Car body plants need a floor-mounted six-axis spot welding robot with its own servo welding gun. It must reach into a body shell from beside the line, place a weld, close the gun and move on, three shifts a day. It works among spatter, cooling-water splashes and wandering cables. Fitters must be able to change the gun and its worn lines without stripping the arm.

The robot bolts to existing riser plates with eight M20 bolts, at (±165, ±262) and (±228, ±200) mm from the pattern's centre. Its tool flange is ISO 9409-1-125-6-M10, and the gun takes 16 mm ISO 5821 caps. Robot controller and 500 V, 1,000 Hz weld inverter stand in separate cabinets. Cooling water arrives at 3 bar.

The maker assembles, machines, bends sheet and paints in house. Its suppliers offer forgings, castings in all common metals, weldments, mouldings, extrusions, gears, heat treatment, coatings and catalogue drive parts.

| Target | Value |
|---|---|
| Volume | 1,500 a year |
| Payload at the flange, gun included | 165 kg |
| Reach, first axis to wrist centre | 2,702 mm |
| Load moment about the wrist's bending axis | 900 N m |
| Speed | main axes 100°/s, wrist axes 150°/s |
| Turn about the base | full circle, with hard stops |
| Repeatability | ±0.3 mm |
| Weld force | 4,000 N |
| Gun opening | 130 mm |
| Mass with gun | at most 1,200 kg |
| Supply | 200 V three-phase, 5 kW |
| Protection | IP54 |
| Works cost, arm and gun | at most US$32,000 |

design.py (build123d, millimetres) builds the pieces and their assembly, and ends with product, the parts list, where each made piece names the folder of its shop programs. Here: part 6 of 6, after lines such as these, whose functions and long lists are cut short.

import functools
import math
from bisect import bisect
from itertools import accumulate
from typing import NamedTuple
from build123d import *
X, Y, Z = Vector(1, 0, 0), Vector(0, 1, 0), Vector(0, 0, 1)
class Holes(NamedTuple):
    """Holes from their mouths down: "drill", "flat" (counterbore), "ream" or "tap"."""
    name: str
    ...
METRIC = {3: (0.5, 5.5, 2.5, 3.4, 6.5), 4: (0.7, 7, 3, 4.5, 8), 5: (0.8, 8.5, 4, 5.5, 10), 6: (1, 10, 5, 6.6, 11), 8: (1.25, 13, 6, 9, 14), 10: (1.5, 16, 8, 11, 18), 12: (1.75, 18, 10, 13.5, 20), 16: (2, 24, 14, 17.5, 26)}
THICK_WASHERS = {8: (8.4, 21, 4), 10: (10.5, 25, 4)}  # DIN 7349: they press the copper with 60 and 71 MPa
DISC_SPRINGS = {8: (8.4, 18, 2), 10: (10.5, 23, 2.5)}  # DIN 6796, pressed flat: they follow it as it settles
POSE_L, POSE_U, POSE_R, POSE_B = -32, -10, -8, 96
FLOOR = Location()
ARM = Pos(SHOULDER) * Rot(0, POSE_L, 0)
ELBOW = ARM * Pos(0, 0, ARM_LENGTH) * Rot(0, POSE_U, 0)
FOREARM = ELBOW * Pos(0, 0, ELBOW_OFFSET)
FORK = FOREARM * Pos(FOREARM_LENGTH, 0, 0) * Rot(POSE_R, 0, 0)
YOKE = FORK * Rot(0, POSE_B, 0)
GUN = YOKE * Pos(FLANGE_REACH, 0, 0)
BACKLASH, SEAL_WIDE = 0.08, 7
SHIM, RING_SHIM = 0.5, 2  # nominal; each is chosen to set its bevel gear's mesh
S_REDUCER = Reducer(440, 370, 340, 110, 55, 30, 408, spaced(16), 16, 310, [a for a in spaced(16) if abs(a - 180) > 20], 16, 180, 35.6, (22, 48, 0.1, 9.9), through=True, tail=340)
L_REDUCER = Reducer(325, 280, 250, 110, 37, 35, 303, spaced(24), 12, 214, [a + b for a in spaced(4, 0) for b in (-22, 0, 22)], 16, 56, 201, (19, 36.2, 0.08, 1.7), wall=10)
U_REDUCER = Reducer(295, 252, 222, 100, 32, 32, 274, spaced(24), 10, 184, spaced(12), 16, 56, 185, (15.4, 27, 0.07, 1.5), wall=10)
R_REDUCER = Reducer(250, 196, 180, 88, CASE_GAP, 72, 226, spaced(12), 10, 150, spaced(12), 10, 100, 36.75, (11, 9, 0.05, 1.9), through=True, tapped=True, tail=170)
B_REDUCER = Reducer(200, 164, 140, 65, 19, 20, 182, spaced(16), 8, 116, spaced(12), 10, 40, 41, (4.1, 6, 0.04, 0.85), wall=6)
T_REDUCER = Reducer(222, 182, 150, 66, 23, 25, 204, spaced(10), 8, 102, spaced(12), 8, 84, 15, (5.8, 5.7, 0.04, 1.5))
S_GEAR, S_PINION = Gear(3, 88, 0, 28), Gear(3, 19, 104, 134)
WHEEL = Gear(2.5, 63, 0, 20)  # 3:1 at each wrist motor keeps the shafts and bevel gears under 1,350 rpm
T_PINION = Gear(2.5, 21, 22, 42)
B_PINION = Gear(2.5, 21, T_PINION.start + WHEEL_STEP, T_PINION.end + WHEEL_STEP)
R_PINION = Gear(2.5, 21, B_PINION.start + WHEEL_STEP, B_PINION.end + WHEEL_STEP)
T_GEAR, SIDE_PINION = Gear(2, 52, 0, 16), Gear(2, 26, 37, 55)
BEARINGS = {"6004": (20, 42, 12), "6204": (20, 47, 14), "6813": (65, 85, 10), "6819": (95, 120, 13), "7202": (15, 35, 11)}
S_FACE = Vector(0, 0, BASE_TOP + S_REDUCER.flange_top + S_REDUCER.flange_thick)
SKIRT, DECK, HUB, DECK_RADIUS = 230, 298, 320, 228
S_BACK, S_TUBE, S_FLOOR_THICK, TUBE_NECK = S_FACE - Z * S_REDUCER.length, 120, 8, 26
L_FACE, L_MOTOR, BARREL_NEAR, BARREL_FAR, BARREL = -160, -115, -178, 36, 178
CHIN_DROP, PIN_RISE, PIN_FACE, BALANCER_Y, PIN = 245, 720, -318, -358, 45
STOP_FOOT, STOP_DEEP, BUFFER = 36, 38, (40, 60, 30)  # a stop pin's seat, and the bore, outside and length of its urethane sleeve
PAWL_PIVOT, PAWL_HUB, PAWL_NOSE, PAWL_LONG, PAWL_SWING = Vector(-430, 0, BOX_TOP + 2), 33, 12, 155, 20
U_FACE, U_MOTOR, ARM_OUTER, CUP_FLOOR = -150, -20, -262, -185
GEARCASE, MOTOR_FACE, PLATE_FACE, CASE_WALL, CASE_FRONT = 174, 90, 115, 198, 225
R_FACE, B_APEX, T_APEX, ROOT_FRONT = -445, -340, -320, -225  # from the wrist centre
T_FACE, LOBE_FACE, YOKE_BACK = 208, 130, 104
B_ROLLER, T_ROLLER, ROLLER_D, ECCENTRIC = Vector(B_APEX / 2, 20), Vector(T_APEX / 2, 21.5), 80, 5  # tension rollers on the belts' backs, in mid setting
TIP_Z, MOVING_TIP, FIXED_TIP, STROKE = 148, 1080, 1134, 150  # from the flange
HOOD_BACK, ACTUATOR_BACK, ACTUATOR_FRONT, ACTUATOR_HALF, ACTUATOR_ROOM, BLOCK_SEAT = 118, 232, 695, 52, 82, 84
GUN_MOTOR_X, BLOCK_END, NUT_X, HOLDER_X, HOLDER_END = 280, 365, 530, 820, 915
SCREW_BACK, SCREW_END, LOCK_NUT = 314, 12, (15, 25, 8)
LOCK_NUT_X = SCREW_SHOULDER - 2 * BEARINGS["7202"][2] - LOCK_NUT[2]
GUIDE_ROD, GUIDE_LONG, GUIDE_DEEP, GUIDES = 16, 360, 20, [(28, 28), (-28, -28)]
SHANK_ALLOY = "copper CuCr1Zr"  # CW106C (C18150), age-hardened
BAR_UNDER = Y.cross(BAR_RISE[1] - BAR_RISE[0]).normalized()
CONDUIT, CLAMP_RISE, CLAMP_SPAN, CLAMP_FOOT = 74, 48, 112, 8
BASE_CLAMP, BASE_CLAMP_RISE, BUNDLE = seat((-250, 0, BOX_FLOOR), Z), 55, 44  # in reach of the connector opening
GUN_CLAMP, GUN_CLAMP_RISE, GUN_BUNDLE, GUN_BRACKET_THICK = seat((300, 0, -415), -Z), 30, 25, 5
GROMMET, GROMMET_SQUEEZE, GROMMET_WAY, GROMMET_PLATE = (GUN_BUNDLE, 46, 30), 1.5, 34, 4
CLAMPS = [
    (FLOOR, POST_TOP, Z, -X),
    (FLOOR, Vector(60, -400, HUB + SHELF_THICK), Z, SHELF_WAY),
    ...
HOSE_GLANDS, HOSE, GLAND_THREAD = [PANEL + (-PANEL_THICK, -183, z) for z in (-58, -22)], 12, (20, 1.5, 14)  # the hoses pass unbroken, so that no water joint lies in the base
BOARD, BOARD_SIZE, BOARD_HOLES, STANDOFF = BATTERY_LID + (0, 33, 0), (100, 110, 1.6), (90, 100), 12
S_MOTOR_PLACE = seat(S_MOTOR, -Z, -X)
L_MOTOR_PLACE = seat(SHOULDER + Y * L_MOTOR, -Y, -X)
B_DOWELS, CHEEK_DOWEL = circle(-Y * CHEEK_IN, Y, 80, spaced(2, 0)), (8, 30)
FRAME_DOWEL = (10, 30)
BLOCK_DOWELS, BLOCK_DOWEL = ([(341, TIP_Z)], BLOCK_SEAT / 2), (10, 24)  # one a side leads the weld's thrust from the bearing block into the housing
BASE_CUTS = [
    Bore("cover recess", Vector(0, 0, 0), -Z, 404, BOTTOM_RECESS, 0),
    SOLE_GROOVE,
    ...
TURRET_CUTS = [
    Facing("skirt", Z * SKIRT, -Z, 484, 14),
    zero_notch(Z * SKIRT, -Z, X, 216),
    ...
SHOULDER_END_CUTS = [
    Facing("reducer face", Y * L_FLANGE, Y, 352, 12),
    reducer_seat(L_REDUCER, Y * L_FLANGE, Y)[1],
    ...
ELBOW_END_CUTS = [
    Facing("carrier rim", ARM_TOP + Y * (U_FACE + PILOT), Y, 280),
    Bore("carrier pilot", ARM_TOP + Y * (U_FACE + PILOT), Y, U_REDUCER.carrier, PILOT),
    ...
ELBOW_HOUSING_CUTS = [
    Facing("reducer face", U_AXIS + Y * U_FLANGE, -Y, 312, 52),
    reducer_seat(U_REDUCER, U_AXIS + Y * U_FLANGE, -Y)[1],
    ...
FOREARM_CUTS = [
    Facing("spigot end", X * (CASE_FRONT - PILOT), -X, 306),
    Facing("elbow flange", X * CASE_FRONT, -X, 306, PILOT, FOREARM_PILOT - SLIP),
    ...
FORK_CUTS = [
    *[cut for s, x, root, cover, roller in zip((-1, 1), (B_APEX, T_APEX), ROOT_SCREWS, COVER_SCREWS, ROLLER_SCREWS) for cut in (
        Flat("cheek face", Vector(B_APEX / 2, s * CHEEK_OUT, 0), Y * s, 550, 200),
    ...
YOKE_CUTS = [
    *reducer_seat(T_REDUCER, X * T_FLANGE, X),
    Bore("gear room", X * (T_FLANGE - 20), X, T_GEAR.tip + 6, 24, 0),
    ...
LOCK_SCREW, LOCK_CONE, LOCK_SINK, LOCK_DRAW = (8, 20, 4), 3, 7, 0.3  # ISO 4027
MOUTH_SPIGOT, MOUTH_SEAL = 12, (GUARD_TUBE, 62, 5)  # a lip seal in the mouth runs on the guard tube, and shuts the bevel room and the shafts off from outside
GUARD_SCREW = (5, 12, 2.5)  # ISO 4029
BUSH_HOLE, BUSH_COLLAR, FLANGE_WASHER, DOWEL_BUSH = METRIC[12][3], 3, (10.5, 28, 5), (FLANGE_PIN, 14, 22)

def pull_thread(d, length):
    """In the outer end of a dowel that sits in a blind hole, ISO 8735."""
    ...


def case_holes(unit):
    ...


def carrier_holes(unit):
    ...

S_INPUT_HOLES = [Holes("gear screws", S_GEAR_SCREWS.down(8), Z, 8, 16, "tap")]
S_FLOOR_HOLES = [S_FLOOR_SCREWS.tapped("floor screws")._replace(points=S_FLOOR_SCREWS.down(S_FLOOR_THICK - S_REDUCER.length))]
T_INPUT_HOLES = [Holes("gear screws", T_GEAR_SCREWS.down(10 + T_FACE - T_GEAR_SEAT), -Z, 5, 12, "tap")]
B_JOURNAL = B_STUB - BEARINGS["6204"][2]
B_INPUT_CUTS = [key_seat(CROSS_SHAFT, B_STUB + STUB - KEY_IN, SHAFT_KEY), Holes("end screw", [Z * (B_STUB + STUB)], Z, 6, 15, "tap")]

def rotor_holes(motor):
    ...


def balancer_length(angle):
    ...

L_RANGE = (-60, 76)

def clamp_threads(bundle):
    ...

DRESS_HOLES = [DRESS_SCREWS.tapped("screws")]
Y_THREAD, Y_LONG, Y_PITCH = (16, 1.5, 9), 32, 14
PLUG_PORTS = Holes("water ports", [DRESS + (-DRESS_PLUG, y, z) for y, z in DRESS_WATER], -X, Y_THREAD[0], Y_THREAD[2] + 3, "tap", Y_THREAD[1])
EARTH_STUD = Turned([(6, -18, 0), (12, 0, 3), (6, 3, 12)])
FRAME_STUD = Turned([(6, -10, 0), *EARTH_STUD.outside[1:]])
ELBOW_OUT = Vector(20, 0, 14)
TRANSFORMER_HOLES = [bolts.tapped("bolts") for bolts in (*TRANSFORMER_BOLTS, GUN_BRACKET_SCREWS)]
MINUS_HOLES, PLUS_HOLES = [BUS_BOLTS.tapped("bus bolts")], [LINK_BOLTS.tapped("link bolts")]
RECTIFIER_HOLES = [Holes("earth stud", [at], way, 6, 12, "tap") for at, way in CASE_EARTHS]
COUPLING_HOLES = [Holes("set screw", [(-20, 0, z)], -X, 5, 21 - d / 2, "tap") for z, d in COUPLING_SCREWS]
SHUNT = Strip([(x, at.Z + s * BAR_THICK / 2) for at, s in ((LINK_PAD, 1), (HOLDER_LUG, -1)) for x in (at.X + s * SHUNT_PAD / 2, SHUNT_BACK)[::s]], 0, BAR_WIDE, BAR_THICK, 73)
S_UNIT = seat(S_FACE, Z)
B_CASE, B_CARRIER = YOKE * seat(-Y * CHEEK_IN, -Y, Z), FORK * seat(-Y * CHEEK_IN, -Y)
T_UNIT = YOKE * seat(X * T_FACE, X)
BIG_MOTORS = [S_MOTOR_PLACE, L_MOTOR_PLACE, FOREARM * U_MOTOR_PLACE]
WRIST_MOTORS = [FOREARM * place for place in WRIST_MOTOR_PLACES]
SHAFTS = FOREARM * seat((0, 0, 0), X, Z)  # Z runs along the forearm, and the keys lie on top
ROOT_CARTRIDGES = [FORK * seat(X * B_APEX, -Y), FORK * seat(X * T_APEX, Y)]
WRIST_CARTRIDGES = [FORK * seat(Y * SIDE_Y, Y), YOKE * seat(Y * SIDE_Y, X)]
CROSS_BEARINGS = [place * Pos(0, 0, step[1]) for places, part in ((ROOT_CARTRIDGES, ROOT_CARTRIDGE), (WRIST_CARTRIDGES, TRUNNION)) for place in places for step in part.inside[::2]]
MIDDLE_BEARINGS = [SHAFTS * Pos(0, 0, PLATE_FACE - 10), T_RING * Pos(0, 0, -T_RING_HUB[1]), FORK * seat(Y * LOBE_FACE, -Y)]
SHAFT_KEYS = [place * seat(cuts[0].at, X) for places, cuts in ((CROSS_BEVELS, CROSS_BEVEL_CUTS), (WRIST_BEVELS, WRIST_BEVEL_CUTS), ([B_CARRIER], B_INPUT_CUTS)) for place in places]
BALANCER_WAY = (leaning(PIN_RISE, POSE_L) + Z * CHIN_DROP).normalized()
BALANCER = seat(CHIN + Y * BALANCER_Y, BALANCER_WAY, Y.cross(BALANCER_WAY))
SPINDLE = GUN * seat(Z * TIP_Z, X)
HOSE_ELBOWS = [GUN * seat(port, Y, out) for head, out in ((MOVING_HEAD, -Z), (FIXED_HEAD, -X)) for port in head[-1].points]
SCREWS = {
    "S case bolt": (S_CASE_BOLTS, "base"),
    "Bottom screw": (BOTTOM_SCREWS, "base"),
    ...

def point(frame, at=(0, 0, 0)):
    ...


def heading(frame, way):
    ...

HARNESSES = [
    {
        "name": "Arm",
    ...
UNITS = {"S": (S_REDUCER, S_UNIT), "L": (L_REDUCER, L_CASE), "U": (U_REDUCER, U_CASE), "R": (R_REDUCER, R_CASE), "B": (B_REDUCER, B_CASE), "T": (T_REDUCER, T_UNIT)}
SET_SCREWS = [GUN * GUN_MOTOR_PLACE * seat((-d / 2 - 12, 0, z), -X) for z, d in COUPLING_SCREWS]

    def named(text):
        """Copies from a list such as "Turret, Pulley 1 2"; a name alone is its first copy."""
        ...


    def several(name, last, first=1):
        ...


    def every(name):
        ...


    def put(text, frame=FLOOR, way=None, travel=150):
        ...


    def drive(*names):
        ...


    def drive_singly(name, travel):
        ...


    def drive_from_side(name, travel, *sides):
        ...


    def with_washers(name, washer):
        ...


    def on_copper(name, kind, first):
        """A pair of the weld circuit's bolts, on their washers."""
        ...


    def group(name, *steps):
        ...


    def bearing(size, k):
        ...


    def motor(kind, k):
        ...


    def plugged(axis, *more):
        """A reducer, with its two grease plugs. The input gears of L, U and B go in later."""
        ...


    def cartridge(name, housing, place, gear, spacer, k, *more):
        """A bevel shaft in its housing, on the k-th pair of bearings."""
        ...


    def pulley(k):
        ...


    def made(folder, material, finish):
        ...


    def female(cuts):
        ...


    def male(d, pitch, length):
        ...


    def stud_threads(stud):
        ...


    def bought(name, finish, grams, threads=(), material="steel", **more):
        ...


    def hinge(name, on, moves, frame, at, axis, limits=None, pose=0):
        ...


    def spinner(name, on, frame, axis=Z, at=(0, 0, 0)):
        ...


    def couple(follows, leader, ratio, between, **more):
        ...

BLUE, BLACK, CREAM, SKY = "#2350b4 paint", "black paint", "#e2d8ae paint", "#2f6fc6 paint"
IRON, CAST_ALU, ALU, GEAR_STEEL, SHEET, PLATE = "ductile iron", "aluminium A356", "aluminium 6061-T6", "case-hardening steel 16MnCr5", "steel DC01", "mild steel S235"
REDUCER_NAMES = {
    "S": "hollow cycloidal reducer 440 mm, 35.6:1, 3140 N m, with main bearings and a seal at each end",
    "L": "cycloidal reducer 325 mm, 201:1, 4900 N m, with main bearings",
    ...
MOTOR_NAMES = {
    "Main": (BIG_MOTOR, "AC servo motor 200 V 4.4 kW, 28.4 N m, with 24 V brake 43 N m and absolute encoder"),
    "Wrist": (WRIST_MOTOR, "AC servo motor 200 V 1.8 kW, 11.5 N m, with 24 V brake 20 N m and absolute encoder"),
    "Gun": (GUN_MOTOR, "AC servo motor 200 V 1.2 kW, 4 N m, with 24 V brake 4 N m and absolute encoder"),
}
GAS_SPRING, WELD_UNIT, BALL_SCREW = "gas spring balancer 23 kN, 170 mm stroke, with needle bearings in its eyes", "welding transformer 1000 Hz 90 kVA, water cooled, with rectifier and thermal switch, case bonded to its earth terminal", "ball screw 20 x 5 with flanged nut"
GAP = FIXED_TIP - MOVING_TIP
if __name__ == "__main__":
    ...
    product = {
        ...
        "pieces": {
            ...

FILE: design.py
            "Grommet plate": made("grommet_plate", PLATE, "zinc steel"),
            "Cartridge shim": made("cartridge_shim", "stainless steel 304", "stainless steel"),
            "Trunnion shim": made("trunnion_shim", "stainless steel 304", "stainless steel"),
            "Wrist liner": made("wrist_liner", "acetal (POM)", "light grey plastic"),
            "Cable saddle": made("cable_saddle", "acetal (POM)", "black plastic"),
            **{name: made(folder, GEAR_STEEL, "steel") for name, folder in (
                ("S centre gear", "s_gear"), ("S pinion", "s_pinion"), ("R pinion", "r_pinion"), ("B pinion", "b_pinion"), ("T pinion", "t_pinion"),
                ("R gear", "r_wheel"), ("B gear", "b_wheel"), ("T gear", "t_wheel"), ("B ring bevel", "b_ring_bevel"), ("T ring bevel", "t_ring_bevel"),
                ("Cross bevel", "cross_bevel"), ("Wrist bevel", "wrist_bevel"), ("Side pinion", "side_pinion"), ("T centre gear", "t_gear"))},
            **{f"{axis} shaft": made(f"{axis.lower()}_shaft", "structural steel S355", "steel") for axis in "RBT"},
            "Guard tube": made("guard_tube", "stainless steel 304", "stainless steel"),
            "Guard collar": made("guard_collar", ALU, "aluminium"),
            "Guard bell": made("guard_bell", ALU, "aluminium"),
            "Nose cartridge": made("nose_cartridge", "steel C45", "blackened steel"),
            "Root cartridge": made("root_cartridge", ALU, "aluminium"),
            "Trunnion": made("trunnion", "steel C45", "steel"),
            "Side cartridge": made("side_cartridge", "steel C45", "steel"),
            "Long spacer": made("long_spacer", "steel C45", "steel"),
            "Short spacer": made("short_spacer", "steel C45", "steel"),
            "Pulley": made("pulley", "aluminium 7075-T6", "aluminium"),
            "Pulley flange": made("pulley_flange", SHEET, "zinc steel"),
            "Cable mouth": made("cable_mouth", "acetal (POM)", "light grey plastic"),
            "Wrist sleeve": made("wrist_sleeve", "steel C45", "blackened steel"),
            "Tool flange": made("tool_flange", "steel C45", "blackened steel"),
            "Gun insulator": made("gun_insulator", "phenolic laminate", "dark brown plastic"),
            "Gun adapter": made("gun_adapter", ALU, BLUE),
            "Bracket cheek": made("bracket_cheek", ALU, SKY),
            "Side plate": made("side_plate", ALU, CREAM),
            "Actuator housing": made("actuator_housing", "aluminium 6063-T6", CREAM),
            "Motor hood": made("motor_hood", "aluminium 6063-T6", "#d8c880 paint"),
            "Hood end": made("hood_end", "aluminium 5052-H32", "#d8c880 paint"),
            "Coupling cover": made("coupling_cover", ALU, "#9aa078 paint"),
            "Bearing block": made("bearing_block", ALU, "aluminium"),
            "Bearing retainer": made("bearing_retainer", SHEET, "zinc steel"),
            "Slide": made("slide", "phosphor bronze", "bronze"),
            "Push rod": made("push_rod", "steel C45", "chrome"),
            "Rod guide": made("gland", ALU, "#9aa078 paint"),
            "Rod insulator": made("rod_insulator", "phenolic laminate", "dark brown plastic"),
            "Moving holder": made("moving_holder", "brass C360", "brass"),
            "Arm block": made("arm_block", ALU, "nickel"),
            "Bus bar": made("bus_bar", "copper", "tin"),
            "Shunt link": made("shunt_link", "copper", "copper"),
            "Fixed shank": made("fixed_shank", SHANK_ALLOY, "copper"),
            "Moving shank": made("moving_shank", SHANK_ALLOY, "copper"),
            **{f"{axis} reducer {part}": bought(REDUCER_NAMES[axis], finish, 1000 * kg, female(holes), material) for axis, (unit, _) in UNITS.items() for kg, (part, finish, holes, material) in zip(unit.kg, (
                ("case", BLUE, case_holes(unit), "steel"), ("carrier", "steel", carrier_holes(unit) + S_FLOOR_HOLES * (axis == "S"), "steel"), ("seal", "black rubber", [], "rubber FKM"),
                ("input", "steel", {"S": S_INPUT_HOLES, "B": B_INPUT_CUTS, "T": T_INPUT_HOLES}.get(axis, []), "steel")))},
            **{f"{axis} reducer {part} seal": bought(REDUCER_NAMES[axis], "black rubber", grams, material="rubber FKM") for axis, part, grams in (("S", "back", 100), ("R", "back", 50), ("R", "input", 25))},
            **{f"{kind} {part}": bought(name, finish, 1000 * size.kg * share, female(holes)) for kind, (size, name) in MOTOR_NAMES.items() for part, finish, share, holes in (
                ("motor", BLACK, 0.55, []), ("rotor", "steel", 0.25, rotor_holes(size)), ("brake", BLACK, 0.17, []), ("encoder", "black plastic", 0.03, []))},
            **{f"Bearing {size} {part}": {"bought": f"BEARING {size}"} for size in ("6004", "6204") for part in ("inner", "outer")},  # 2RS, as all the bearings are
            **{f"Bearing {size} {part}": bought(f"{kind} ball bearing {size}, " + " x ".join(map(str, BEARINGS[size])), "steel", grams * share) for size, kind, grams in (("6819", "C3 deep-groove", 300), ("6813", "C3 deep-groove", 130), ("7202", "angular-contact", 45)) for part, share in (("inner", 0.35), ("outer", 0.65))},
            "Balancer cylinder": bought(GAS_SPRING, BLUE, 27000),
            "Balancer rod": bought(GAS_SPRING, BLUE, 7000),
            "Stop buffer": bought("urethane buffer sleeve {} x {} x {}, 90 Shore A".format(*BUFFER), "black rubber", 57, material="TPU"),
            "Conduit clamp": bought(f"hinged conduit clamp {CONDUIT} mm", "aluminium", 280, material="aluminium"),
            **{name: bought(f"hinged block clamp with latch and rubber lining, {d} mm", "aluminium", grams, female(clamp_threads(d)), "aluminium") for name, d, grams in (("Base clamp", BUNDLE, 380), ("Dress clamp", GUN_BUNDLE, 180), ("Gun clamp", GUN_BUNDLE, 180))},
            **{f"Dress {part}": bought("modular hybrid coupling with locking lever: 3 x 150 A 600 V, 6 x 20 A, 9 signal contacts with screen, 2 self-sealing water ports", "black paint", 550, female(holes), "aluminium") for part, holes in (("socket", DRESS_HOLES), ("plug", [PLUG_PORTS]))},
            "Hose Y": bought("swivel push-in Y fitting M16x1.5 for two 8 mm hoses", "brass", 60, male(*Y_THREAD), "brass"),
            "Grommet": bought("slit multi-hole gland insert {1} x {2}, with neck".format(*GROMMET), "black rubber", 48, material="rubber NBR"),
            "Splash guard": bought(f"wrap-round rubber cable boot {BUNDLE} x {S_TUBE}, with lapped seam", "black rubber", 70, material="rubber NBR"),
            "Guard clip": bought("worm-drive hose clip DIN 3017, 110 to 130 x 9", "stainless steel", 32, material="stainless steel"),
            # One power socket has 70 A modules for S, L and U, the other 40 A modules for R, B, T and the gun; coding pins keep their plugs apart.
            "Power socket": bought("heavy-duty bulkhead socket 24B, six modules, 40 to 70 A 690 V, with coding pins", "grey paint", 380, material="aluminium"),
            "Signal socket": bought("heavy-duty EMC bulkhead socket 10B, 42 contacts, 10 A 250 V", "grey paint", 200, material="aluminium"),
            "Weld socket": bought("weld power bulkhead socket, 3 contacts, 150 A 600 V", "black plastic", 240, material="PA6"),
            "Hose gland": bought("cable gland M20x1.5 for 12 mm", "brass", 45, male(*GLAND_THREAD), "brass"),
            "Earth stud": bought("earth stud M6 with toothed collar", "brass", 9, stud_threads(EARTH_STUD), "brass"),
            "Frame stud": bought("screw-in earth stud M6 with toothed collar", "zinc steel", 7, stud_threads(FRAME_STUD)),
            **{name: {"bought": "ISO4032 M6"} for name in ("Earth nut", "Frame stud nut")},
            "Hose elbow": bought("swivel push-in elbow M10x1 for 8 mm hose", "brass", 22, male(10, 1, 7), "brass"),
            "Backup battery": bought("lithium encoder backup battery 3.6 V, with leads and fuse", "dark grey plastic", 45, material="plastic"),
            "Standoff": {"bought": f"STANDOFF M3x{STANDOFF}"},
            **{name: {"bought": "ORING 120x3"} for name in ("Motor O-ring", "Tube O-ring")},
            "Turret seal": bought("radial lip seal 370 x 410 x 15", "black rubber", 600, material="rubber NBR"),
            **{f"{name} lip seal": bought(f"radial lip seal {size} x {SEAL_WIDE}", "black rubber", grams, material="rubber FKM") for name, size, grams in (("Front", "95 x 110", 30), ("Rear", "50 x 72", 25), ("Flange", "55 x 70", 20))},
            "Mouth lip seal": bought("radial lip seal {} x {} x {}".format(*MOUTH_SEAL), "black rubber", 11, material="rubber FKM"),
            **{name: bought("DIN 906 plug M10x1", "zinc steel", 4, male(10, 1, 8)) for name in ("Grease plug", "Dowel plug")},
            "Plate dowel": {"bought": "ISO2338 8x20"},
            "Plate diamond pin": bought("diamond locating pin 8 x 20", "steel", 7),
            **{name: bought("pull dowel ISO 8735, {} m6 x {}, with inner thread and air flat".format(*size), "steel", grams, female(pull_thread(*size))) for name, size, grams in (("Cheek dowel", CHEEK_DOWEL, 10), ("Frame dowel", FRAME_DOWEL, 16), ("Block dowel", BLOCK_DOWEL, 12))},
            "Diamond pin": bought("diamond locating pin {} m6 x {}, with pulling thread".format(*CHEEK_DOWEL), "steel", 9, female(pull_thread(*CHEEK_DOWEL))),
            "Flange dowel": {"bought": "ISO2338 10x30"},
            "Shunt nut": {"bought": "ISO4032 M8"},
            **{f"{name} washer": bought("thick washer DIN 7349, {} x {} x {}".format(*THICK_WASHERS[size]), "zinc steel", grams) for name, size, grams in (("Bus", 10, 13), ("Shunt", 8, 9))},
            **{f"{name} conical washer": bought("conical spring washer DIN 6796, {} x {} x {}".format(*DISC_SPRINGS[size]), "blackened steel", grams) for name, size, grams in (("Bus", 10, 6), ("Shunt", 8, 3))},
            "Dowel bush": bought("glass-epoxy G11 insulating sleeve {} x {} x {}".format(*DOWEL_BUSH), "dark brown plastic", 3, material="glass-epoxy laminate"),
            "Flange washer": bought("hardened washer DIN 6340 {} x {} x {}".format(*FLANGE_WASHER), "blackened steel", 21),
            "Forearm washer": {"bought": "ISO7089 M12"},
            **{name: {"bought": "ISO7089 M10"} for name in ("R case washer", "B carrier washer")},
            "Bearing shim": bought(f"ground support ring 112 x 120 x {RING_SHIM}", "steel", 22),  # bears on the outer ring alone
            "Cross pin": bought("zirconia ceramic dowel 6 x 50", "white", 8, material="ceramic"),
            "Insulating bush": bought("flanged glass-epoxy G11 insulating bush for M10, 10.5 x 13 x 26, collar 29", "dark brown plastic", 6, material="glass-epoxy laminate"),
            "Shank O-ring": {"bought": "ORING 14x2.5"},
            "Lock screw": bought("ISO 4027 cone point set screw M8x20 with thread lock", "blackened steel", 7, male(LOCK_SCREW[0], METRIC[LOCK_SCREW[0]][0], LOCK_SCREW[1] - LOCK_CONE)),
            "Shelf spacer": bought(f"spacer sleeve 10.5 x 24 x {HUB - DECK}", "zinc steel", 62),
            "Pinion washer": bought("shaft end washer 8.4 x 35 x 3", "steel", 21),
            "Side washer": bought("shaft end washer 6.4 x 25 x 2", "steel", 7),
            "Flat key": bought("parallel key DIN 6885-3 A 6 x 4 x 18", "steel", 3),
            "Key": bought("parallel key DIN 6885 A 6 x 6 x 22", "steel", 6),
            "B belt": bought("toothed belt 960-8M-20, 8 mm pitch, carbon cord", "black rubber", 110, material="rubber"),
            "T belt": bought("toothed belt 920-8M-20, 8 mm pitch, carbon cord", "black rubber", 105, material="rubber"),
            "Tension roller": bought(f"eccentric belt tension roller {ROLLER_D} x 22, sealed, for M8", "steel", 550),
            "Transformer": bought(WELD_UNIT, "#dedede paint", 21000, female(TRANSFORMER_HOLES)),
            "Rectifier": bought(WELD_UNIT, "dark grey paint", 10800, female(RECTIFIER_HOLES)),
            "Rectifier lid": bought(WELD_UNIT, "#dedede paint", 200),
            "Minus terminal": bought(WELD_UNIT, "copper", 1300, female(MINUS_HOLES), "copper"),
            "Plus terminal": bought(WELD_UNIT, "copper", 1300, female(PLUS_HOLES), "copper"),
            **{name: bought("laminated copper shunt 50 x 10, a pack of 0.1 mm leaves with pressed ends", "copper", grams, material="copper") for name, grams in (("Shunt", 1630), ("Shunt end", 120))},
            "Ball screw": bought(BALL_SCREW, "steel", 700, [{"male": True, "d": LOCK_NUT[0], "pitch": 1, "from": [0, 0, LOCK_NUT_X + LOCK_NUT[2] + 2], "to": [0, 0, LOCK_NUT_X - 2]}]),
            "Bearing lock nut": bought("self-locking bearing nut M15x1", "blackened steel", 19, female([Holes("thread", [Z * LOCK_NUT[2]], Z, LOCK_NUT[0], LOCK_NUT[2], "tap", 1)])),  # preloads the 7202 pair, back to back
            "Coupling key": bought("parallel key DIN 6885 A 4 x 4 x 14", "steel", 2),
            "Guide rod": bought(f"hardened and ground linear shaft {GUIDE_ROD} x {GUIDE_LONG}", "steel", 565),
            "Ball nut": bought(BALL_SCREW, "steel", 330),
            "Coupling": bought("disc coupling 40 mm, keyed bores 16 and 12", "aluminium", 160, female(COUPLING_HOLES), "aluminium"),
            "Coupling screw": {"bought": "ISO4026 M5x12"},
            "Guard earth screw": bought("ISO 4029 cup point set screw M5x12", "zinc steel", 2, male(GUARD_SCREW[0], METRIC[GUARD_SCREW[0]][0], GUARD_SCREW[1])),
            "Guide bush": bought("flanged graphite-plugged bronze bush 40 E7 x 50 x 40, with scraper seat", "bronze", 260, material="bronze"),
            "Rod scraper": bought("rod wiper seal 40 x 48 x 5", "black rubber", 5, material="rubber FKM"),
            "Cap adapter": bought("electrode adapter ISO 5183-1, 16 mm, tapers 1:10, hard CuCrZr", "copper", 42, material="copper"),
            "Electrode cap": bought("electrode cap ISO 5821 F 16 x 20, CuCrZr", "copper", 24, material="copper"),
            "Fixed water tube": bought("PTFE hose 6 x 4.5, 267 long", "white plastic", 5, material="PTFE", flexible=True),
            "Moving water tube": bought("PTFE hose 6 x 4.5, 210 long", "white plastic", 5, material="PTFE"),
            **{name: {"bought": f"ISO4762 M{bolts.size}x{bolts.length}", "finish": "blackened steel"} for name, (bolts, _) in SCREWS.items()},
        },
        "bodies": {part: named(text) + [copy for name, (_, owner) in SCREWS.items() if owner == part for copy in every(name)] for part, text in {
            "base": "Base",
            "stop pawl": "Stop pawl",
            "turret": "Turret, Turret seal, S reducer carrier, L reducer carrier, Cable tube, Grease floor, Tube O-ring, Splash guard, Guard clip, Main motor 1 2, Main brake 1 2, Main encoder 1 2, Motor O-ring 1 2, Cable post, Cable shelf, Shelf spacer 1 2 3, Conduit clamp 1 2, Core hole cover, Balancer pin, Pin cap, Grease plug 13",
            "S gear": "S centre gear, S reducer input",
            "S rotor": "Main rotor, S pinion",
            "L rotor": "Main rotor 2, L reducer input",
            "balancer": "Balancer cylinder",
            "balancer rod": "Balancer rod",
            "lower arm": "Lower arm, L reducer case, L reducer seal, U reducer carrier, Core hole cover 2 3, Elbow cap, Stop pin 1 2, Stop buffer 1 2, Balancer pin 2, Pin cap 2, Rail post 1 2 3 4, Cable rail, Conduit clamp 3 4, Grease plug 3 4",
            "upper arm": "Elbow housing, U reducer case, U reducer seal, Main motor 3, Main brake 3, Main encoder 3, Motor O-ring 3 4 5 6, Motor plate, Plate dowel, Plate diamond pin, Wrist motor 1 2 3, Wrist brake 1 2 3, Wrist encoder 1 2 3, "
                         "Bearing 6819 outer, Bearing 6813 outer, Front lip seal, Rear lip seal, Guard tube, Guard collar, Guard bell, Guard earth screw 1 2, Forearm, R reducer case, R reducer seal, R reducer back seal, Conduit clamp 5 6, Grease plug 5 6 7 8 14 15, "
                         f"Bearing keeper, Coupling plate, Dress socket, Dress plug, Hose Y 1 2, Dress clamp, Earth stud 3, Earth nut 5 6, {several('Forearm washer', 12)}, {several('R case washer', 12)}",
            "U rotor": "Main rotor 3, U reducer input",
            "R rotor": "Wrist rotor, R pinion, Pinion washer",
            "B rotor": "Wrist rotor 2, B pinion, Pinion washer 2",
            "T rotor": "Wrist rotor 3, T pinion, Pinion washer 3",
            "R shaft": "R shaft, R gear, R reducer input, Flat key 1 2, Bearing 6819 inner, Bearing 6819 outer 2",
            "B shaft": "B shaft, B gear, B ring bevel, Flat key 3 4, Bearing 6819 inner 2 3 4",
            "T shaft": "T shaft, T gear, T ring bevel, Flat key 5 6, Bearing 6813 inner 1 2",
            "fork": "Wrist fork, R reducer carrier, R reducer input seal 1 2, Nose cartridge, Nose keeper, B reducer carrier, Cheek dowel, Diamond pin, Dowel plug 1 2, Root cartridge 1 2, Trunnion, B belt, T belt, Tension roller 1 2, Cheek cover 1 2, Inspection cover, Cable mouth, Mouth lip seal, "
                    "Bearing 6819 outer 3 4, Bearing 6813 outer 2, Bearing 6813 inner 3, Bearing 6004 outer 1 2 3 4 5 6, Bearing 6204 outer, Bearing shim, Cartridge shim 1 2 3, Trunnion shim, Grease plug 16 17, " + several("B carrier washer", 12),
            "B cross shaft": "Cross bevel, Long spacer, Key, Pulley, Pulley flange, Bearing 6004 inner 1 2",
            "T cross shaft": "Cross bevel 2, Long spacer 2, Key 2, Pulley 2, Pulley flange 2, Bearing 6004 inner 3 4",
            "T wrist shaft": "Wrist bevel, Short spacer, Key 3, Pulley 3, Pulley flange 3, Bearing 6004 inner 5 6",
            "B input": "B reducer input, Key 5, Pulley 4, Pulley flange 4, Bearing 6204 inner",
            "yoke": "Wrist yoke, B reducer case, B reducer seal, T reducer case, T reducer seal, Side cartridge, Lock screw, Wrist sleeve, Wrist liner, Cable saddle 1 2, Bearing 6813 outer 3, Bearing 6004 outer 7 8, Grease plug 9 10 11 12 18 19",
            "T side shaft": "Wrist bevel 2, Short spacer 2, Key 4, Side pinion, Side washer, Bearing 6004 inner 7 8",
            "T gear": "T centre gear, T reducer input",
            "gun": "Tool flange, Flange lip seal, T reducer carrier, Flange dowel, Gun insulator, Gun adapter, Insulating bush 1 2 3 4 5 6, Grommet, Grommet plate, Bracket cheek 1 2, Side plate 1 2, Transformer, Rectifier, Rectifier lid, Minus terminal, Plus terminal, Bus bar, Shunt link, Shunt, Arm block, Fixed shank, Shank O-ring, "
                   "Fixed water tube, Cap adapter 2, Electrode cap 2, Hose elbow 3 4, Actuator housing, Motor hood, Hood end, Coupling cover, Gun motor, Gun brake, Gun encoder, Bearing block, Block dowel 1 2, Bearing 7202 outer 1 2, Bearing retainer, Rod guide, Guide bush, "
                   "Shunt nut 1 2, Bus washer 1 2 3 4, Bus conical washer 1 2 3 4, Shunt washer 1 2 3 4 7 8, Shunt conical washer 1 2 3 4, Earth stud 4, Earth nut 7 8, Frame stud 1 2 3 4 5, Frame stud nut 1 2 3 4 5, "
                   "Rod scraper, Guide rod 1 2, Grease plug 20, Dowel bush, Flange washer 1 2 3 4 5 6, Gun cable bracket, Gun clamp, " + several("Frame dowel", 16),
            "gun spindle": "Ball screw, Gun rotor, Coupling, Coupling screw 1 2, Coupling key, Bearing lock nut, Bearing 7202 inner 1 2",
            "electrode": "Push rod, Ball nut, Slide, Rod insulator, Moving holder, Cross pin, Moving shank, Moving water tube, Cap adapter, Electrode cap, Hose elbow 1 2, Shunt end, Shunt washer 5 6, Shunt conical washer 5 6",
        }.items()},
        "joins": [
            *[[copy, named(host)[0], "press"] for host, fitted in {
                "Battery lid": "Standoff 1 2 3 4",
                "Turret": "Balancer pin, Turret seal",
                "Cable tube": "Splash guard",
                "Grease floor": "Tube O-ring",
                "Base": "Stop pin 3 4 5",
                "Lower arm": "Balancer pin 2, Stop pin 1 2",
                "Elbow housing": "Plate dowel, Front lip seal",
                "Motor plate": "Rear lip seal",
                "R gear": "Bearing 6819 inner",
                "B gear": "Bearing 6819 inner 2",
                "T gear": "Bearing 6813 inner",
                "B ring bevel": "Bearing 6819 inner 3 4",
                "T ring bevel": "Bearing 6813 inner 2",
                "Wrist fork": "Cheek dowel, Diamond pin",
                "Cable mouth": "Mouth lip seal",
                "Root cartridge": "Bearing 6004 outer 1 2",
                "Root cartridge 2": "Bearing 6004 outer 3 4",
                "Trunnion": "Bearing 6004 outer 5 6",
                "Side cartridge": "Bearing 6004 outer 7 8",
                "Wrist yoke": "Bearing 6813 outer 3, Wrist sleeve",
                "Wrist sleeve": "Wrist liner",
                "Tool flange": "Flange lip seal, Flange dowel",
                "Gun adapter": "Dowel bush, Frame dowel 7 8 15 16",
                "Side plate": "Frame dowel 5 6",
                "Side plate 2": "Frame dowel 13 14",
                "Actuator housing": "Frame dowel 1 2 9 10",
                "Bearing block": "Block dowel 1 2",
                "Guide bush": "Rod scraper",
                "Rod guide": "Guide bush",
                "Rod insulator": "Push rod, Moving holder",
                "Moving holder": "Moving shank, Moving water tube",
                "Arm block": "Fixed water tube, Frame dowel 3 4 11 12",
                "Moving shank": "Cap adapter",
                "Fixed shank": "Cap adapter 2",
                "Cap adapter": "Electrode cap",
                "Cap adapter 2": "Electrode cap 2",
            }.items() for copy in named(fitted)],
            # Retaining compound
            ["Guard tube-1", "Guard collar-1", "glue"],
            ["Guard bell-1", "Guard tube-1", "glue"],
            ["Bearing 6204 outer-1", "Wrist fork-1", "glue"],
            ["Plate diamond pin-1", "Elbow housing-1", "glue"],
            ["Bearing 6819 outer-2", "R gear-1", "glue"],
            ["Bearing 6813 outer-1", "Motor plate-1", "glue"],
            *[[f"Flat key-{k + 1}", f"{'RBT'[k // 2]} shaft-1", "glue"] for k in range(6)],
            *[[copy, "Bearing block-1", "glue"] for copy in named("Guide rod 1 2")],
            ["Cross pin-1", "Moving holder-1", "glue"],
            ["Fixed shank-1", "Arm block-1", "clamp"],
            ["Guard clip-1", "Splash guard-1", "clamp"],
        ],
        "joints": [
            hinge("S", "base", "turret", FLOOR, S_FACE, Z, (-180, 180)),
            hinge("L", "turret", "lower arm", ARM, Y * L_FACE, Y, L_RANGE, POSE_L),
            hinge("U", "lower arm", "upper arm", ELBOW, Y * U_FACE, Y, (-90, 86), POSE_U),
            # The mechanism's ranges. With welding cables in the wrist the controller keeps R and T to 210 degrees and B to 125.
            hinge("R", "upper arm", "fork", FORK, X * R_FACE, X, (-360, 360), POSE_R),
            hinge("B", "fork", "yoke", FORK, (0, 0, 0), Y, (-130, 130), POSE_B),
            hinge("T", "yoke", "gun", YOKE, X * T_FACE, X, (-360, 360)),
            {"name": "electrode", "type": "slide", "on": "gun", "moves": "electrode", "at": point(SPINDLE, Z * ACTUATOR_FRONT), "axis": heading(GUN, X), "range": [GAP - STROKE, GAP]},
            hinge("stop pawl", "base", "stop pawl", FLOOR, PAWL_PIVOT, Z, (-PAWL_SWING, PAWL_SWING)),
            spinner("balancer", "turret", BALANCER, Y),
            {"name": "balancer rod", "type": "slide", "on": "balancer", "moves": "balancer rod", "at": point(BALANCER, Z * 690), "axis": list(BALANCER_WAY), "range": [balancer_length(L_RANGE[1] + 3) - balancer_length(POSE_L), balancer_length(0) + 1 - balancer_length(POSE_L)]},
            spinner("S gear", "turret", S_UNIT),
            spinner("S rotor", "turret", S_MOTOR_PLACE, -Z),
            spinner("L rotor", "turret", L_MOTOR_PLACE, -Z),
            spinner("U rotor", "upper arm", BIG_MOTORS[2], -Z),
            *[spinner(f"{axis} rotor", "upper arm", place) for axis, place in zip("RBT", WRIST_MOTORS)],
            spinner("R shaft", "upper arm", SHAFTS, at=Z * CASE_WALL),
            spinner("B shaft", "fork", FORK, X, X * R_FACE),
            spinner("T shaft", "fork", MIDDLE_BEARINGS[1], -Z),
            spinner("B cross shaft", "fork", CROSS_BEARINGS[0]),
            spinner("T cross shaft", "fork", CROSS_BEARINGS[2]),
            spinner("B input", "fork", B_CARRIER, at=Z * B_JOURNAL),
            spinner("T wrist shaft", "yoke", CROSS_BEARINGS[4]),  # it lies on the B axis, and its bearings sit in the fork's trunnion
            spinner("T side shaft", "yoke", CROSS_BEARINGS[6]),
            spinner("T gear", "yoke", T_UNIT),
            spinner("gun spindle", "gun", SPINDLE, at=Z * BLOCK_END),
        ],
        "loops": [{"between": ["balancer rod", "lower arm"], "at": point(ARM, (0, BALANCER_Y, PIN_RISE)), "axis": [0, 1, 0]}],
        "stops": [{"joint": "electrode", "at": GAP, "between": named("Electrode cap 1 2")}, {"joint": "electrode", "at": GAP - STROKE, "between": named("Rod insulator, Guide bush")},
                  *[{"joint": "stop pawl", "at": s * PAWL_SWING, "between": named(f"Stop pawl, Stop buffer {k}")} for s, k in ((1, 3), (-1, 4))]],
        "followers": [{"joint": "stop pawl", "between": named("Stop pawl, Turret"), "pushed": True}],
        # The wrist is coupled: the B motor also turns with R, and the T motor with R and B. Each stage names one leader
        "couples": [
            couple("S gear", "S", S_REDUCER.ratio, "S reducer input, S reducer carrier", unit=True),
            couple("S rotor", "S gear", -S_GEAR.teeth / S_PINION.teeth, "S pinion, S centre gear"),
            couple("L rotor", "L", -L_REDUCER.ratio, "L reducer input, L reducer case", unit=True),
            couple("U rotor", "U", -U_REDUCER.ratio, "U reducer input, U reducer carrier", unit=True),
            couple("R shaft", "R", R_REDUCER.ratio, "R reducer input, R reducer carrier", unit=True),
            couple("R rotor", "R shaft", -WHEEL.teeth / R_PINION.teeth, "R pinion, R gear"),
            couple("B input", "B", B_REDUCER.ratio, "B reducer input, B reducer case", unit=True),
            {"follows": "B cross shaft", "drive": "B input", "between": named("Pulley 1 4"), "belt": "B belt-1"},
            couple("B shaft", "B cross shaft", 1, "B ring bevel, Cross bevel"),
            couple("B rotor", "B shaft", -WHEEL.teeth / B_PINION.teeth, "B pinion, B gear"),
            couple("T gear", "T", T_REDUCER.ratio, "T reducer input, T reducer carrier", unit=True),
            couple("T side shaft", "T gear", -T_GEAR.teeth / SIDE_PINION.teeth, "Side pinion, T centre gear"),
            couple("T wrist shaft", "T side shaft", -1, "Wrist bevel 1 2"),
            {"follows": "T cross shaft", "drive": "T wrist shaft", "between": named("Pulley 2 3"), "belt": "T belt-1"},
            couple("T shaft", "T cross shaft", -1, "T ring bevel, Cross bevel 2"),
            couple("T rotor", "T shaft", -WHEEL.teeth / T_PINION.teeth, "T pinion, T gear"),
            couple("gun spindle", "electrode", -360 / 5, "Ball screw, Ball nut", unit=True),
        ],
        "springs": [{"copy": "Shunt-1", **{end: [part, point(GUN, (x, 0, z))] for end, part, (x, z) in zip(("from", "to"), ("gun", "electrode"), SHUNT.line[::3])}}],  # its leaves flex with the stroke, but carry no load
        # At full reach with 165 kg on the flange, L holds about 3300 N m beside the balancer and U 3500 N m.
        "drives": [
            {"joint": "S", "by": named("Main motor, Main rotor"), "rated": 3140, "peak": 7840, "speed": 125, "brake": True},
            {"joint": "L", "by": named("Main motor 2, Main rotor 2"), "rated": 4850, "peak": 12100, "speed": 115, "brake": True},
            {"joint": "U", "by": named("Main motor 3, Main rotor 3"), "rated": 3720, "peak": 9300, "speed": 125, "brake": True},
            {"joint": "R", "by": named("Wrist motor, Wrist rotor"), "rated": 980, "peak": 2450, "speed": 182, "brake": True},
            {"joint": "B", "by": named("Wrist motor 2, Wrist rotor 2"), "rated": 1000, "peak": 2500, "speed": 175, "brake": True, "with": "R"},
            {"joint": "T", "by": named("Wrist motor 3, Wrist rotor 3"), "rated": 620, "peak": 1550, "speed": 265, "brake": True, "with": "B"},  # and with R
            {"joint": "electrode", "by": named("Gun motor, Gun rotor"), "rated": 4500, "peak": 9000, "speed": 300, "brake": True},
        ],
        "tools": [{"on": "Tool flange-1", "at": point(GUN), "payload_kg": 165}],  # the gun is part of this payload
        "harnesses": HARNESSES,
        "order": [
            put("Base"), {"put": named("Base clamp"), "path": [[0, 0, 25], [-300, 0, 0]]}, *drive("Base clamp screw"),
            put("Stop pawl, Stop buffer 3 4", FLOOR, Z, 40), put("Stop pin 3 4 5", FLOOR, Z, 80),
            group("grease floor", put("Grease floor"), put("Tube O-ring", FLOOR, Z, 20)),
            plugged("S", put("S centre gear", FLOOR, Z, 30), *drive("S gear screw"), put("@grease floor", FLOOR, -Z, 30), *drive("Grease floor screw")),
            put("@S reducer", FLOOR, Z), *drive("S case bolt"),
            group("turret", put("Turret"), put("Turret seal", FLOOR, -Z, 30)),
            put("@turret", FLOOR, Z), *drive("S carrier bolt"),
            put("Bottom cover", FLOOR, -Z, 100), *drive("Bottom screw"),
            put("Cable tube", FLOOR, Z, 300), *drive("Tube screw"), put("Splash guard", FLOOR, Z, 30), put("Guard clip", FLOOR, Z, 45),
            put("Grease plug 13", FLOOR, Z, 30),
            put("Core hole cover", FLOOR, Y, 30), *drive("Hatch screw"),
            group("S motor", put(motor("Main", 1)), put("Motor O-ring", S_MOTOR_PLACE, Z), put("S pinion", S_MOTOR_PLACE, Z), *drive("S pinion screw with thread lock")),
            put("@S motor", FLOOR, Z, 200), *drive("S motor bolt"),
            put("Balancer pin", FLOOR, -Y),
            put("Cable post", FLOOR, Z, 30), put("Shelf spacer 1 2 3", FLOOR, Z, 30), put("Cable shelf", FLOOR, Z, 30), *drive("Post screw with thread lock", "Shelf screw"),
            put("Conduit clamp 1 2", FLOOR, Z, 30), *drive("Turret clamp screw"),
            plugged("L"),
            group("lower arm", put("Lower arm"), put("@L reducer", ARM, Y), *drive("L case bolt"), put("Stop buffer 1 2", ARM, Y, 40), put("Stop pin 1 2", ARM, Y, 80), put("Core hole cover 2 3", ARM, Y, 30), *drive("Lid screw"), put("Balancer pin 2", ARM, -Y)),
            put("@lower arm", ARM, -Y, 300), *drive("L carrier bolt"),
            group("L motor", put(motor("Main", 2)), put("Motor O-ring 2", L_MOTOR_PLACE, Z), put("L reducer input", L_MOTOR_PLACE, Z), *drive("L input screw with thread lock")),
            put("@L motor", FLOOR, Y, 300), *drive("L motor bolt"),
            put("Balancer cylinder, Balancer rod", FLOOR, -Y),  # empty; it is charged with nitrogen once its pins are capped
            put("Pin cap 1 2", FLOOR, -Y, 30), *drive("Lower pin screw", "Upper pin screw"),
            plugged("U"),

            # One ring of each thin bearing is pressed, and is backed while it is; the other is a sliding fit, clamped or bonded.
            group("B gear", put("B gear"), put(bearing(6819, 2), FOREARM, X, 40)),
            group("T gear", put("T gear"), put(bearing(6813, 1), FOREARM, -X, 40)),
            group("motor plate", put("Motor plate"), put("Rear lip seal", FOREARM, X, 40), put("@T gear", FOREARM, X, 40), put("Grease plug 14 15", FOREARM, -X, 20)),
            group("elbow", put("Elbow housing"), put("@U reducer", FOREARM, -Y), *drive("U case bolt"), put(bearing(6819, 1), FOREARM, -X), put("Bearing keeper", FOREARM, -X), *drive("Keeper screw with thread lock"),
                  put("R gear", FOREARM, -X), put("@B gear", FOREARM, -X), put("Front lip seal", FOREARM, X, 30),
                  put("Plate dowel, Plate diamond pin", FOREARM, -X, 30), {"put": ["@motor plate"], "path": [heading(FOREARM, -X * 32), heading(FOREARM, Z * 400)]}, *drive("Motor plate bolt")),
            put("@elbow", ARM, Y), *drive("U carrier bolt"),
            put("Elbow cap", ARM, -Y, 30), *drive("Elbow cap screw"),
            group("U motor", put(motor("Main", 3)), put("Motor O-ring 3", BIG_MOTORS[2], Z), put("U reducer input", BIG_MOTORS[2], Z), *drive("U input screw with thread lock")),
            put("@U motor", FOREARM, Y), *drive("U motor bolt"),
            put("Forearm", FOREARM, X), *with_washers("Forearm bolt", "Forearm washer"),
            *[step for axis, keys in (("T", "5 6"), ("B", "3 4"), ("R", "1 2")) for step in (group(f"{axis} shaft", put(f"{axis} shaft"), put(f"Flat key {keys}", FOREARM, Z, 20)), put(f"@{axis} shaft", FOREARM, X, 900))],
            # The wrist is built on a bench.
            cartridge("side shaft", "Side cartridge", WRIST_CARTRIDGES[1], "Wrist bevel 2", "Short spacer 2", 4, put("Side pinion", YOKE, X, 40), put("Side washer", YOKE, X, 40), *drive("Side pinion screw with thread lock")),
            plugged("T", put("T centre gear", YOKE, -X, 30), *drive("T gear screw")),
            plugged("B"),
            group("flange", put("Tool flange"), put("Flange lip seal", YOKE, -X, 20)),
            group("yoke", put("Wrist yoke"), put("Wrist sleeve", YOKE, -X, 320), put("Wrist liner", YOKE, -X, 320), put("Cable saddle 1 2", YOKE, -X, 220), *drive_singly("Saddle screw with thread lock", 230),
                  put("Grease plug 18", YOKE, Z, 20), put("Grease plug 19", YOKE, -X, 20), put("@side shaft", YOKE, X, 170), put("Lock screw", YOKE, Z, 40), put("@T reducer", YOKE, X), *drive("T case bolt"),
                  put("@flange", YOKE, X, 30), *drive("T carrier bolt"), put("@B reducer", YOKE, -Y), *drive("B case bolt"), put(bearing(6813, 3), YOKE, Y, 30)),
            cartridge("B cross shaft", "Root cartridge", ROOT_CARTRIDGES[0], "Cross bevel", "Long spacer", 1),
            cartridge("T cross shaft", "Root cartridge 2", ROOT_CARTRIDGES[1], "Cross bevel 2", "Long spacer 2", 2),
            cartridge("trunnion", "Trunnion", WRIST_CARTRIDGES[0], "Wrist bevel", "Short spacer", 3),
            group("B ring", put("B ring bevel"), put(bearing(6819, 3), FORK, -X, 40), put(bearing(6819, 4), FORK, -X, 40)),
            group("T ring", put("Nose cartridge"), put(bearing(6813, 2), FORK, -X, 30), put("Nose keeper", FORK, -X, 20), *drive("Nose keeper screw with thread lock"), put("T ring bevel", FORK, -X, 40)),
            group("cable mouth", put("Cable mouth"), put("Mouth lip seal", FORK, -X, 20)),
            plugged("R"),
            group("wrist", put("Wrist fork"), put("Cartridge shim 3", FORK, X, 30), put("@T ring", FORK, X, 80), *drive("Nose cartridge screw"), put("@cable mouth", FORK, X, 60), *drive("Mouth screw with thread lock"), put("@B ring", FORK, -X), put("Bearing shim", FORK, -X, 20),
                  put("@R reducer", FORK, -X), *drive("R carrier bolt"), put("Cartridge shim", FORK, -Y, 30), put("Cartridge shim 2, Trunnion shim", FORK, Y, 30),
                  put("@B cross shaft", FORK, -Y), put("@T cross shaft", FORK, Y), *drive("B cartridge screw", "T cartridge screw"),
                  put("@yoke", YOKE, X, 250), put("B reducer input", FORK, -Y), put(bearing(6204, 1), FORK, -Y, 50), put("Cheek dowel, Diamond pin", FORK, -Y, 50), put("Dowel plug 1 2", FORK, -Y, 20), put(several("B carrier washer", 12), FORK, -Y, 20), *drive("B carrier bolt"), put("@trunnion", FORK, Y), *drive("Trunnion screw"),
                  put("Key 5", SHAFT_KEYS[4], Z, 100), *map(pulley, (1, 2, 3, 4)), put("B belt", FORK, -Y, 40), put("T belt", FORK, Y, 40),
                  put("Tension roller", FORK, -Y, 40), put("Tension roller 2", FORK, Y, 40), *drive("B roller screw", "T roller screw"),
                  put("Pulley flange 1 4", FORK, -Y, 20), put("Pulley flange 2 3", FORK, Y, 20), *drive("B cross screw with thread lock", "T cross screw with thread lock", "T wrist screw with thread lock", "B input screw with thread lock"),
                  put("Grease plug 16", FORK, Z, 20), put("Grease plug 17", FORK, -Z, 20)),
            # It goes on with its covers off: the hubs are watched through the window, and turned onto their keys by the fork and the pulleys.
            put("@wrist", FOREARM, X, 320), *with_washers("R case bolt", "R case washer"),
            put("Cheek cover", FORK, -Y, 60), put("Cheek cover 2", FORK, Y, 60), put("Inspection cover", FORK, -Z, 30), *drive("Near cover screw", "Far cover screw", "Inspection screw"),
            group("guard", put("Guard collar"), put("Guard tube", FOREARM, X, 180), put("Guard earth screw", FOREARM, Z, 30)),
            put("@guard", FOREARM, -X, 950), *drive("Collar screw"), put("Guard bell", FOREARM, -X, 40), put("Guard earth screw 2", FOREARM, Z, 30),
            *[step for k, axis in enumerate("RBT", 1) for step in (
                group(f"{axis} motor", put(motor("Wrist", k)), put(f"Motor O-ring {k + 3}", FOREARM, X), put(f"{axis} pinion", FOREARM, X), put(f"Pinion washer {k}", FOREARM, X, 20), *drive(f"{axis} pinion screw with thread lock")),
                put(f"@{axis} motor", FOREARM, -X))],
            *drive_singly("Wrist motor bolt", 260),
            put("Rail post 1 2 3 4", ARM, -Y, 30), put("Cable rail", ARM, -Y, 30), *drive("Rail bolt"),
            *[put(f"Conduit clamp {k}", frame, up, 30) for k, (frame, _, up, _) in enumerate(CLAMPS[2:], 3)],
            *drive("Rail clamp screw", "Belly clamp screw", "Flank clamp screw"),
            group("dress coupling", put("Coupling plate"), put("Dress socket, Dress plug", FOREARM, Y, 30), *drive("Dress socket screw"), put("Hose Y 1 2", FOREARM, -X, 20), put("Dress clamp", FOREARM, Y, 30), *drive("Dress clamp screw"),
                  put("Earth stud 3", FOREARM, Y, 30), put("Earth nut 5", FOREARM, -Y, 30), put("Earth nut 6", FOREARM, Y, 30)),
            put("@dress coupling", FOREARM, Y, 100), *drive("Coupling plate screw"),
            # The gun is built on a bench.
            group("moving electrode", put("Moving shank"), put("Cap adapter", GUN, X, 30)),
            group("fixed electrode", put("Fixed shank"), put("Cap adapter 2", GUN, -X, 30)),
            group("gun drive", put("Ball screw, Ball nut"), put("Bearing retainer", GUN, -X, 70), put(bearing(7202, 1), GUN, -X, 70), put(bearing(7202, 2), GUN, -X, 70), put("Bearing lock nut", GUN, -X, 40), put("Coupling key", GUN, -Z, 20),
                  put("Bearing block", GUN, -X), *drive_singly("Retainer screw with thread lock", 20), put("Coupling", GUN, -X), put(motor("Gun", 1), GUN, -X), *drive("Gun motor bolt"),
                  *[put(f"Coupling screw {k}", place, Z, 40) for k, place in enumerate(SET_SCREWS, 1)], put("Slide", GUN, X), put("Push rod", GUN, X), *drive_singly("Nut screw", 50), put("Guide rod 1 2", GUN, X, 500)),
            group("rod guide", put("Rod guide"), put("Guide bush", GUN, X, 50), put("Rod scraper", GUN, X, 20)),
            group("gun clamp", put("Gun cable bracket"), put("Gun clamp", GUN, -Z, 30), *drive("Gun clamp screw")),
            group("gun adapter", put("Gun adapter"), put("Dowel bush", GUN, -X, 30), put("Insulating bush 1 2 3 4 5 6", GUN, X), put("Flange washer 1 2 3 4 5 6", GUN, X)),
            group("gun", put("Actuator housing"), put("@gun drive", GUN, -X, 650), *drive("Near block screw", "Far block screw"), put("Block dowel", GUN, -Y, 30), put("Block dowel 2", GUN, Y, 30),
                  put("Motor hood", GUN, -X), put("Hood end", GUN, -X, 20), *drive("Hood screw"), put("Coupling cover", GUN, Z, 20), *drive("Coupling cover screw"),
                  put("@rod guide", GUN, X, 170), *drive("Gland screw"), put("Grease plug 20", GUN, Y, 20), put("Rod insulator", GUN, X, 40), put("Moving holder", GUN, X, 40), put("Cross pin", GUN, Y, 60),
                  put("Moving water tube", GUN, X, 70), put("@moving electrode", GUN, X, 200), put("Electrode cap", GUN, X, 20), put("Hose elbow 1 2", GUN, Y, 30),
                  put("Side plate", GUN, -Y, 30), *drive("Near actuator bolt"), put("Arm block", GUN, Y), *drive("Near arm bolt"),
                  put("Shank O-ring", GUN, Z, 80), put("@fixed electrode", GUN, Z, 80), *drive("Shank bolt"), {"put": named("Fixed water tube"), "in_place": "threaded"}, put("Electrode cap 2", GUN, -X, 20), put("Hose elbow 3 4", GUN, Y, 30),
                  put("Bracket cheek", GUN, -Y, 30), *drive("Near bracket bolt"), put("Transformer, Rectifier, Rectifier lid, Minus terminal, Plus terminal", GUN, -Z), *drive("Near transformer bolt"),
                  put("Bus bar", GUN, -Z, 60), *on_copper("Bus bolt", "Bus", 1), *on_copper("Bus end bolt", "Bus", 3), put("Shunt link", GUN, Y), *on_copper("Link bolt", "Shunt", 1),
                  put("Shunt, Shunt end", GUN, Y), *on_copper("Fixed shunt bolt", "Shunt", 3), put("Shunt washer 7 8", GUN, -Z, 20), put("Shunt nut 1 2", GUN, -Z, 20), *on_copper("Moving shunt bolt", "Shunt", 5),
                  put("Side plate 2", GUN, Y, 30), *drive("Far actuator bolt", "Far arm bolt"), put("Bracket cheek 2", GUN, Y, 30), *drive("Far bracket bolt", "Far transformer bolt"),
                  put(several("Frame dowel", 6), GUN, -Y, 40), put(several("Frame dowel", 14, 9), GUN, Y, 40), put("@gun clamp", GUN, -Z, 30), *drive("Gun bracket screw"),
                  put("@gun adapter", GUN, -X), *drive("Near lug bolt", "Far lug bolt"), put("Frame dowel 7 8", GUN, -Y, 40), put("Frame dowel 15 16", GUN, Y, 40),
                  put("Frame stud 1 2 4 5", GUN, Y, 20), put("Frame stud 3", GUN, -Z, 20), put("Earth stud 4", GUN, BAR_UNDER, 30), put("Earth nut 7", GUN, -BAR_UNDER, 15),
                  put("Frame stud nut 1 2 4 5", GUN, Y, 20), put("Frame stud nut 3", GUN, -Z, 20), put("Earth nut 8", GUN, BAR_UNDER, 20)),
            # It goes on the flange, and comes off it, as one.
            put("Flange dowel", GUN, X, 30), put("Gun insulator", GUN, X, 40), put("@gun", GUN, X), *drive_from_side("Flange bolt", 87, Y, Y, -Y, -Y, -Z, Y),
            # The slit grommet closes round the wrist's lines once these are drawn in.
            *[{"put": named(name), "path": [heading(GUN, X * 40), heading(GUN, -Z * 200)]} for name in ("Grommet", "Grommet plate")], *drive_from_side("Grommet screw", 24, -Z, Z),
            group("connector plate", put("Connector plate"), put("Power socket 1 2, Signal socket, Weld socket", FLOOR, -X, 50), *drive("Socket screw"), put("Hose gland 1 2", FLOOR, -X, 30),
                  put("Earth stud 1 2", FLOOR, X, 30), put("Earth nut 1 3", FLOOR, -X, 30), put("Earth nut 2 4", FLOOR, X, 30)),
            put("@connector plate", FLOOR, -X, 80), *drive("Connector plate screw"),
            group("battery lid", put("Battery lid"), put("Standoff 1 2 3 4", FLOOR, -X, 20), put("Encoder board", FLOOR, X, 30), *drive("Board screw"), put("Backup battery", FLOOR, X, 30), put("Battery strap", FLOOR, X, 30), *drive("Strap screw")),
            put("@battery lid", FLOOR, -X, 40), *drive("Battery lid screw"),
        ],
        "show": [
            {"move": {"S": 45, "L": 50, "U": -5, "R": 40, "B": -45, "T": 90, "electrode": GAP - STROKE}, "seconds": 1.6},
            {"move": {"electrode": GAP}, "seconds": 0.6},
            {"move": {"electrode": 0}, "seconds": 0.3},
            {"move": {"S": -25, "L": 62, "U": -25, "R": -40, "B": -60, "T": -60}, "seconds": 1.4},
            {"move": {"electrode": GAP}, "seconds": 0.4},
            {"move": {"electrode": 0}, "seconds": 0.3},
            {"move": {"S": 0, "L": 0, "U": 0, "R": 0, "B": 0, "T": 0}, "seconds": 1.6},
        ],
        "spec": {"grams": 1075000, "volts": 200, "watts": 5000, "ip": 54,
                 "flows": [{"of": "water", "bar": 3, "in": point(feed, ELBOW_OUT - X * 3), "out": point(back, ELBOW_OUT - X * 3)} for back, feed in (HOSE_ELBOWS[:2], HOSE_ELBOWS[2:])]},
        # The reducers' pilots are too large for the boring head: they are milled round, and each must be gauged.
        "tolerances": {
            piece: {"general": "ISO 2768-mK", "features": [{"at": list(cut.at - cut.way * cut.depth / 2), "d": cut.d, "size": "H7"} for cut in cuts if cut.name in ("reducer pilot", "carrier pilot")]} for piece, cuts in (
                ("Base", BASE_CUTS), ("Turret", TURRET_CUTS), ("Lower arm", SHOULDER_END_CUTS + ELBOW_END_CUTS), ("Elbow housing", ELBOW_HOUSING_CUTS), ("Forearm", FOREARM_CUTS), ("Wrist fork", FORK_CUTS), ("Wrist yoke", YOKE_CUTS))
        } | {"together": [["Gun adapter", "Bracket cheek"], ["Bracket cheek", "Side plate"], ["Side plate", "Actuator housing"], ["Side plate", "Arm block"], ["Actuator housing", "Bearing block"]]},
        "stands": False,
        "mounted": ["Base-1"],
    }
